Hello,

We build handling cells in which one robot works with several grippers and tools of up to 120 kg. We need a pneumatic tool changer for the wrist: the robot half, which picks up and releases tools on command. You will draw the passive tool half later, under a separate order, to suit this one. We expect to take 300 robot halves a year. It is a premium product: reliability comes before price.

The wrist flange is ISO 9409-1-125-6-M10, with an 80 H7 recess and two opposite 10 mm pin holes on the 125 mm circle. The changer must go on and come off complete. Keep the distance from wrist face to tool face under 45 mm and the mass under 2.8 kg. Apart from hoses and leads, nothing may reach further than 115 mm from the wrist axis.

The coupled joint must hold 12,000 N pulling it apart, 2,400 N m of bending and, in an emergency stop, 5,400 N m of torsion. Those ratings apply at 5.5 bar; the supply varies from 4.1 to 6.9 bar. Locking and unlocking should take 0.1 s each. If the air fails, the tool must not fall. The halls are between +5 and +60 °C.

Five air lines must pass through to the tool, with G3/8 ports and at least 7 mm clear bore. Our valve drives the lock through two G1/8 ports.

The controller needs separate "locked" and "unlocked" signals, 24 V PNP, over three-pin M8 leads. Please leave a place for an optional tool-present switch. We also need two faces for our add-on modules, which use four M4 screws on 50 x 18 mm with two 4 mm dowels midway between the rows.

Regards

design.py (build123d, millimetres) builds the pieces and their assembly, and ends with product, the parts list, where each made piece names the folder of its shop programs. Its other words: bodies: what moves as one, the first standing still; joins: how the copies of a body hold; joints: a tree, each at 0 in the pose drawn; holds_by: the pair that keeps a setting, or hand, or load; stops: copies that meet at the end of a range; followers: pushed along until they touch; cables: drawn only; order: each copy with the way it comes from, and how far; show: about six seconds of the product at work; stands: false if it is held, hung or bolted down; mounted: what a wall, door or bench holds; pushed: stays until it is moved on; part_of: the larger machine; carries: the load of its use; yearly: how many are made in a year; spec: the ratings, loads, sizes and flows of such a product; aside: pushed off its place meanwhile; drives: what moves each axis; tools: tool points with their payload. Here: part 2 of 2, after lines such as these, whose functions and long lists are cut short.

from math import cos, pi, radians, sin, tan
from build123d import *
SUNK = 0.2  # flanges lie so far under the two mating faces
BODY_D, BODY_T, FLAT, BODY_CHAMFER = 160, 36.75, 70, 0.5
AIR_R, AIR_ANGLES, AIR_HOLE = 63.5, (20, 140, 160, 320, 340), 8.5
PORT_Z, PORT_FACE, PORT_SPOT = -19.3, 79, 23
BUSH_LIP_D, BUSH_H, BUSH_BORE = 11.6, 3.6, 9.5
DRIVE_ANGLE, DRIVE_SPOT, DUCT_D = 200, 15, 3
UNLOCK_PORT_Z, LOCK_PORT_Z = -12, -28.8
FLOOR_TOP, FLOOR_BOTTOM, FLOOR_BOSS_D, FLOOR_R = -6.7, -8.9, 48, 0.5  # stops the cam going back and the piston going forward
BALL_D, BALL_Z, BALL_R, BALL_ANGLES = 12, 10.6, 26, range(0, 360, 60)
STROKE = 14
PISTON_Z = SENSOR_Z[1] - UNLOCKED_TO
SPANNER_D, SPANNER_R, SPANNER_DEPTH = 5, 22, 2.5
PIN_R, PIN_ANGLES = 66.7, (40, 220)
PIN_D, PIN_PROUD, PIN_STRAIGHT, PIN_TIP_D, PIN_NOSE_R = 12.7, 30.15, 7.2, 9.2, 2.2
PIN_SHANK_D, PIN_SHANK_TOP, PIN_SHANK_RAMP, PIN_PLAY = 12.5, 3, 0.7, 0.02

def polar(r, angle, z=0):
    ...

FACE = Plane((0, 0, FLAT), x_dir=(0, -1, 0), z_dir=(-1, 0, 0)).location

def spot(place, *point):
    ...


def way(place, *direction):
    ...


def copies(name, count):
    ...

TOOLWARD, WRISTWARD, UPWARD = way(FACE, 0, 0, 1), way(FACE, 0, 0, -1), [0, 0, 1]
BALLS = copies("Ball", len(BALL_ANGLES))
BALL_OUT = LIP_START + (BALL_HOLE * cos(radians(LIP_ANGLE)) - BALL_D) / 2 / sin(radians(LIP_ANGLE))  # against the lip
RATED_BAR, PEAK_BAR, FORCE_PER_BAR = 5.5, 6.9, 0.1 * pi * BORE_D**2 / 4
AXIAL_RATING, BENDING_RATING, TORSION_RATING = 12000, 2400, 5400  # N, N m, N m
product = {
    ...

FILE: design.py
    "order": [
        {"put": ["Body-1"]},
        {"put": ["Collar dowel-1"], "from": TOOLWARD, "travel": 30},
        {"put": copies("Pin bush", 2), "from": TOOLWARD, "travel": 30},
        {"put": copies("Block dowel", 2), "from": UPWARD, "travel": 15},
        {"put": ["Face seal-1"], "from": TOOLWARD, "travel": 15},
        {"group": "collar", "steps": [{"put": ["Collar-1"]}, {"put": ["Stem seal-1"], "from": WRISTWARD, "travel": 10}]},
        {"put": ["@collar"], "from": TOOLWARD, "travel": 20},
        {"put": [*copies("Collar screw", 6), "Flange screw-1"], "from": TOOLWARD, "travel": 45},
        {"group": "piston", "steps": [{"put": ["Piston-1"]}, {"put": ["Piston seal-1"], "from": WRISTWARD, "travel": 12}]},
        {"put": ["@piston"], "from": WRISTWARD, "travel": 40},
        *[{"put": [name], "path": [way(FACE, *polar(-BALL_R + BALL_D, a)), way(FACE, 0, 0, 30)]} for name, a in zip(BALLS, BALL_ANGLES)],
        {"put": ["Cam-1"], "from": TOOLWARD, "travel": 35, "aside": {name: way(FACE, *polar(BALL_OUT - BALL_R - 0.03, a)) for name, a in zip(BALLS, BALL_ANGLES)}},
        # Run in loose, then tightened with the piston pushed to half its stroke, where the ground bore centres the cam's land
        {"put": ["Cam screw-1"], "from": TOOLWARD, "travel": 45},
        {"group": "cover", "steps": [{"put": ["Pilot cover-1"]}, {"put": ["Face seal-2"], "from": TOOLWARD, "travel": 10}]},
        {"put": ["@cover"], "from": WRISTWARD, "travel": 15},
        {"put": copies("Cover screw", 6), "from": WRISTWARD, "travel": 20},
        {"put": copies("Guide pin", 2), "from": TOOLWARD, "travel": 45},
        *[step for k in range(1, 6) for step in (
            {"group": f"bushing {k}", "steps": [{"put": [f"Bushing sleeve-{k}"]}, {"put": [f"Air bushing-{k}"], "from": TOOLWARD, "travel": 10}]},
            {"put": [f"@bushing {k}"], "from": TOOLWARD, "travel": 40})],
        *[step for k in (1, 2) for step in (
            {"group": f"sensor {k}", "steps": [
                {"put": [f"Sensor holder-{k}"]},
                {"put": [f"Sensor-{k}"], "from": UPWARD, "travel": 30},
                {"put": [f"Clamp screw-{k}"], "from": way(FACE, 1, 0, 0), "travel": 20},
                {"put": [f"Sensor seal-{k}"], "from": [0, 0, -1], "travel": 20}]},
            {"put": [f"@sensor {k}"], "from": UPWARD, "travel": 45},
            {"put": [f"Holder screw-{k}"], "from": UPWARD, "travel": 35})],
        {"put": copies("Cordset socket", 2), "from": UPWARD, "travel": 15},
        {"group": "block", "steps": [{"put": ["Sensor block-1"]}, {"put": ["Lead grommet-1"], "from": [0, 0, -1], "travel": 20}]},
        {"put": ["@block"], "from": UPWARD, "travel": 20},
        {"put": copies("Block screw", 4), "from": UPWARD, "travel": 35},
        {"put": copies("Wrist dowel", 2), "from": WRISTWARD, "travel": 20},
    ],
    "show": [
        {"move": {f"ball {k + 1}": -2.2 for k in range(6)}, "seconds": 1},
        {"move": {"lock": STROKE}, "seconds": 1.5},
        {"move": {"lock": STROKE}, "seconds": 1},
        {"move": {"lock": 0}, "seconds": 1.5},
        {"move": {f"ball {k + 1}": -2.2 for k in range(6)}, "seconds": 1},
    ],
    "stands": False,
    "mounted": ["Body-1"],
    "part_of": "industrial robot",
    "carries": [{"on": ["Collar-1"], "newtons": AXIAL_RATING, "way": TOOLWARD}],
    "spec": {
        "grams": 2250,
        "size": [None, BODY_D, None],
        "volts": 24,
        "mates": [["Body-1", "PCD 125"], ["Body-1", "G3/8"], ["Body-1", "G1/8"]],
        "work": [{"drive": "lock", "by": "fluid", "out": "ball 1", "travel": 0.25, "newtons": AXIAL_RATING / len(BALLS), "rated": round(RATED_BAR * FORCE_PER_BAR)}],
        "loads": [
            {"in": "Body-1", "bar": PEAK_BAR},
            {"on": "Collar-1", "newtons": round(BENDING_RATING / (BODY_D / 2000)), "way": TOOLWARD, "at": spot(FACE, 0, 0, BALL_Z)},  # the tool pivots on the rim
            {"on": "Guide pin-1", "newtons": round(TORSION_RATING / (2 * PIN_R / 1000)), "way": way(FACE, *polar(1, PIN_ANGLES[0] + 90)),
             "at": spot(FACE, *polar(PIN_R, PIN_ANGLES[0], (PIN_SHANK_TOP + PIN_SHANK_RAMP + PIN_STRAIGHT) / 2 - SUNK))},
        ],
        "flows": [
            *[{"of": "air", "bar": PEAK_BAR, "in": spot(FACE, *polar(PORT_FACE - 2, a, PORT_Z)), "out": spot(FACE, *polar(AIR_R, a, BUSH_H - 1)), "bore": 8} for a in AIR_ANGLES],
            {"of": "air", "bar": PEAK_BAR, "in": spot(FACE, *polar(PORT_FACE - 2, DRIVE_ANGLE, UNLOCK_PORT_Z)), "out": spot(FACE, *polar(SPANNER_R, 0, FLOOR_BOTTOM - STROKE / 2)), "bore": 3},
            {"of": "air", "bar": PEAK_BAR, "in": spot(FACE, *polar(PORT_FACE - 2, DRIVE_ANGLE, LOCK_PORT_Z)), "out": spot(FACE, *polar(SPANNER_R, 0, PISTON_Z + 1)), "bore": 1.5},
        ],
    },
}
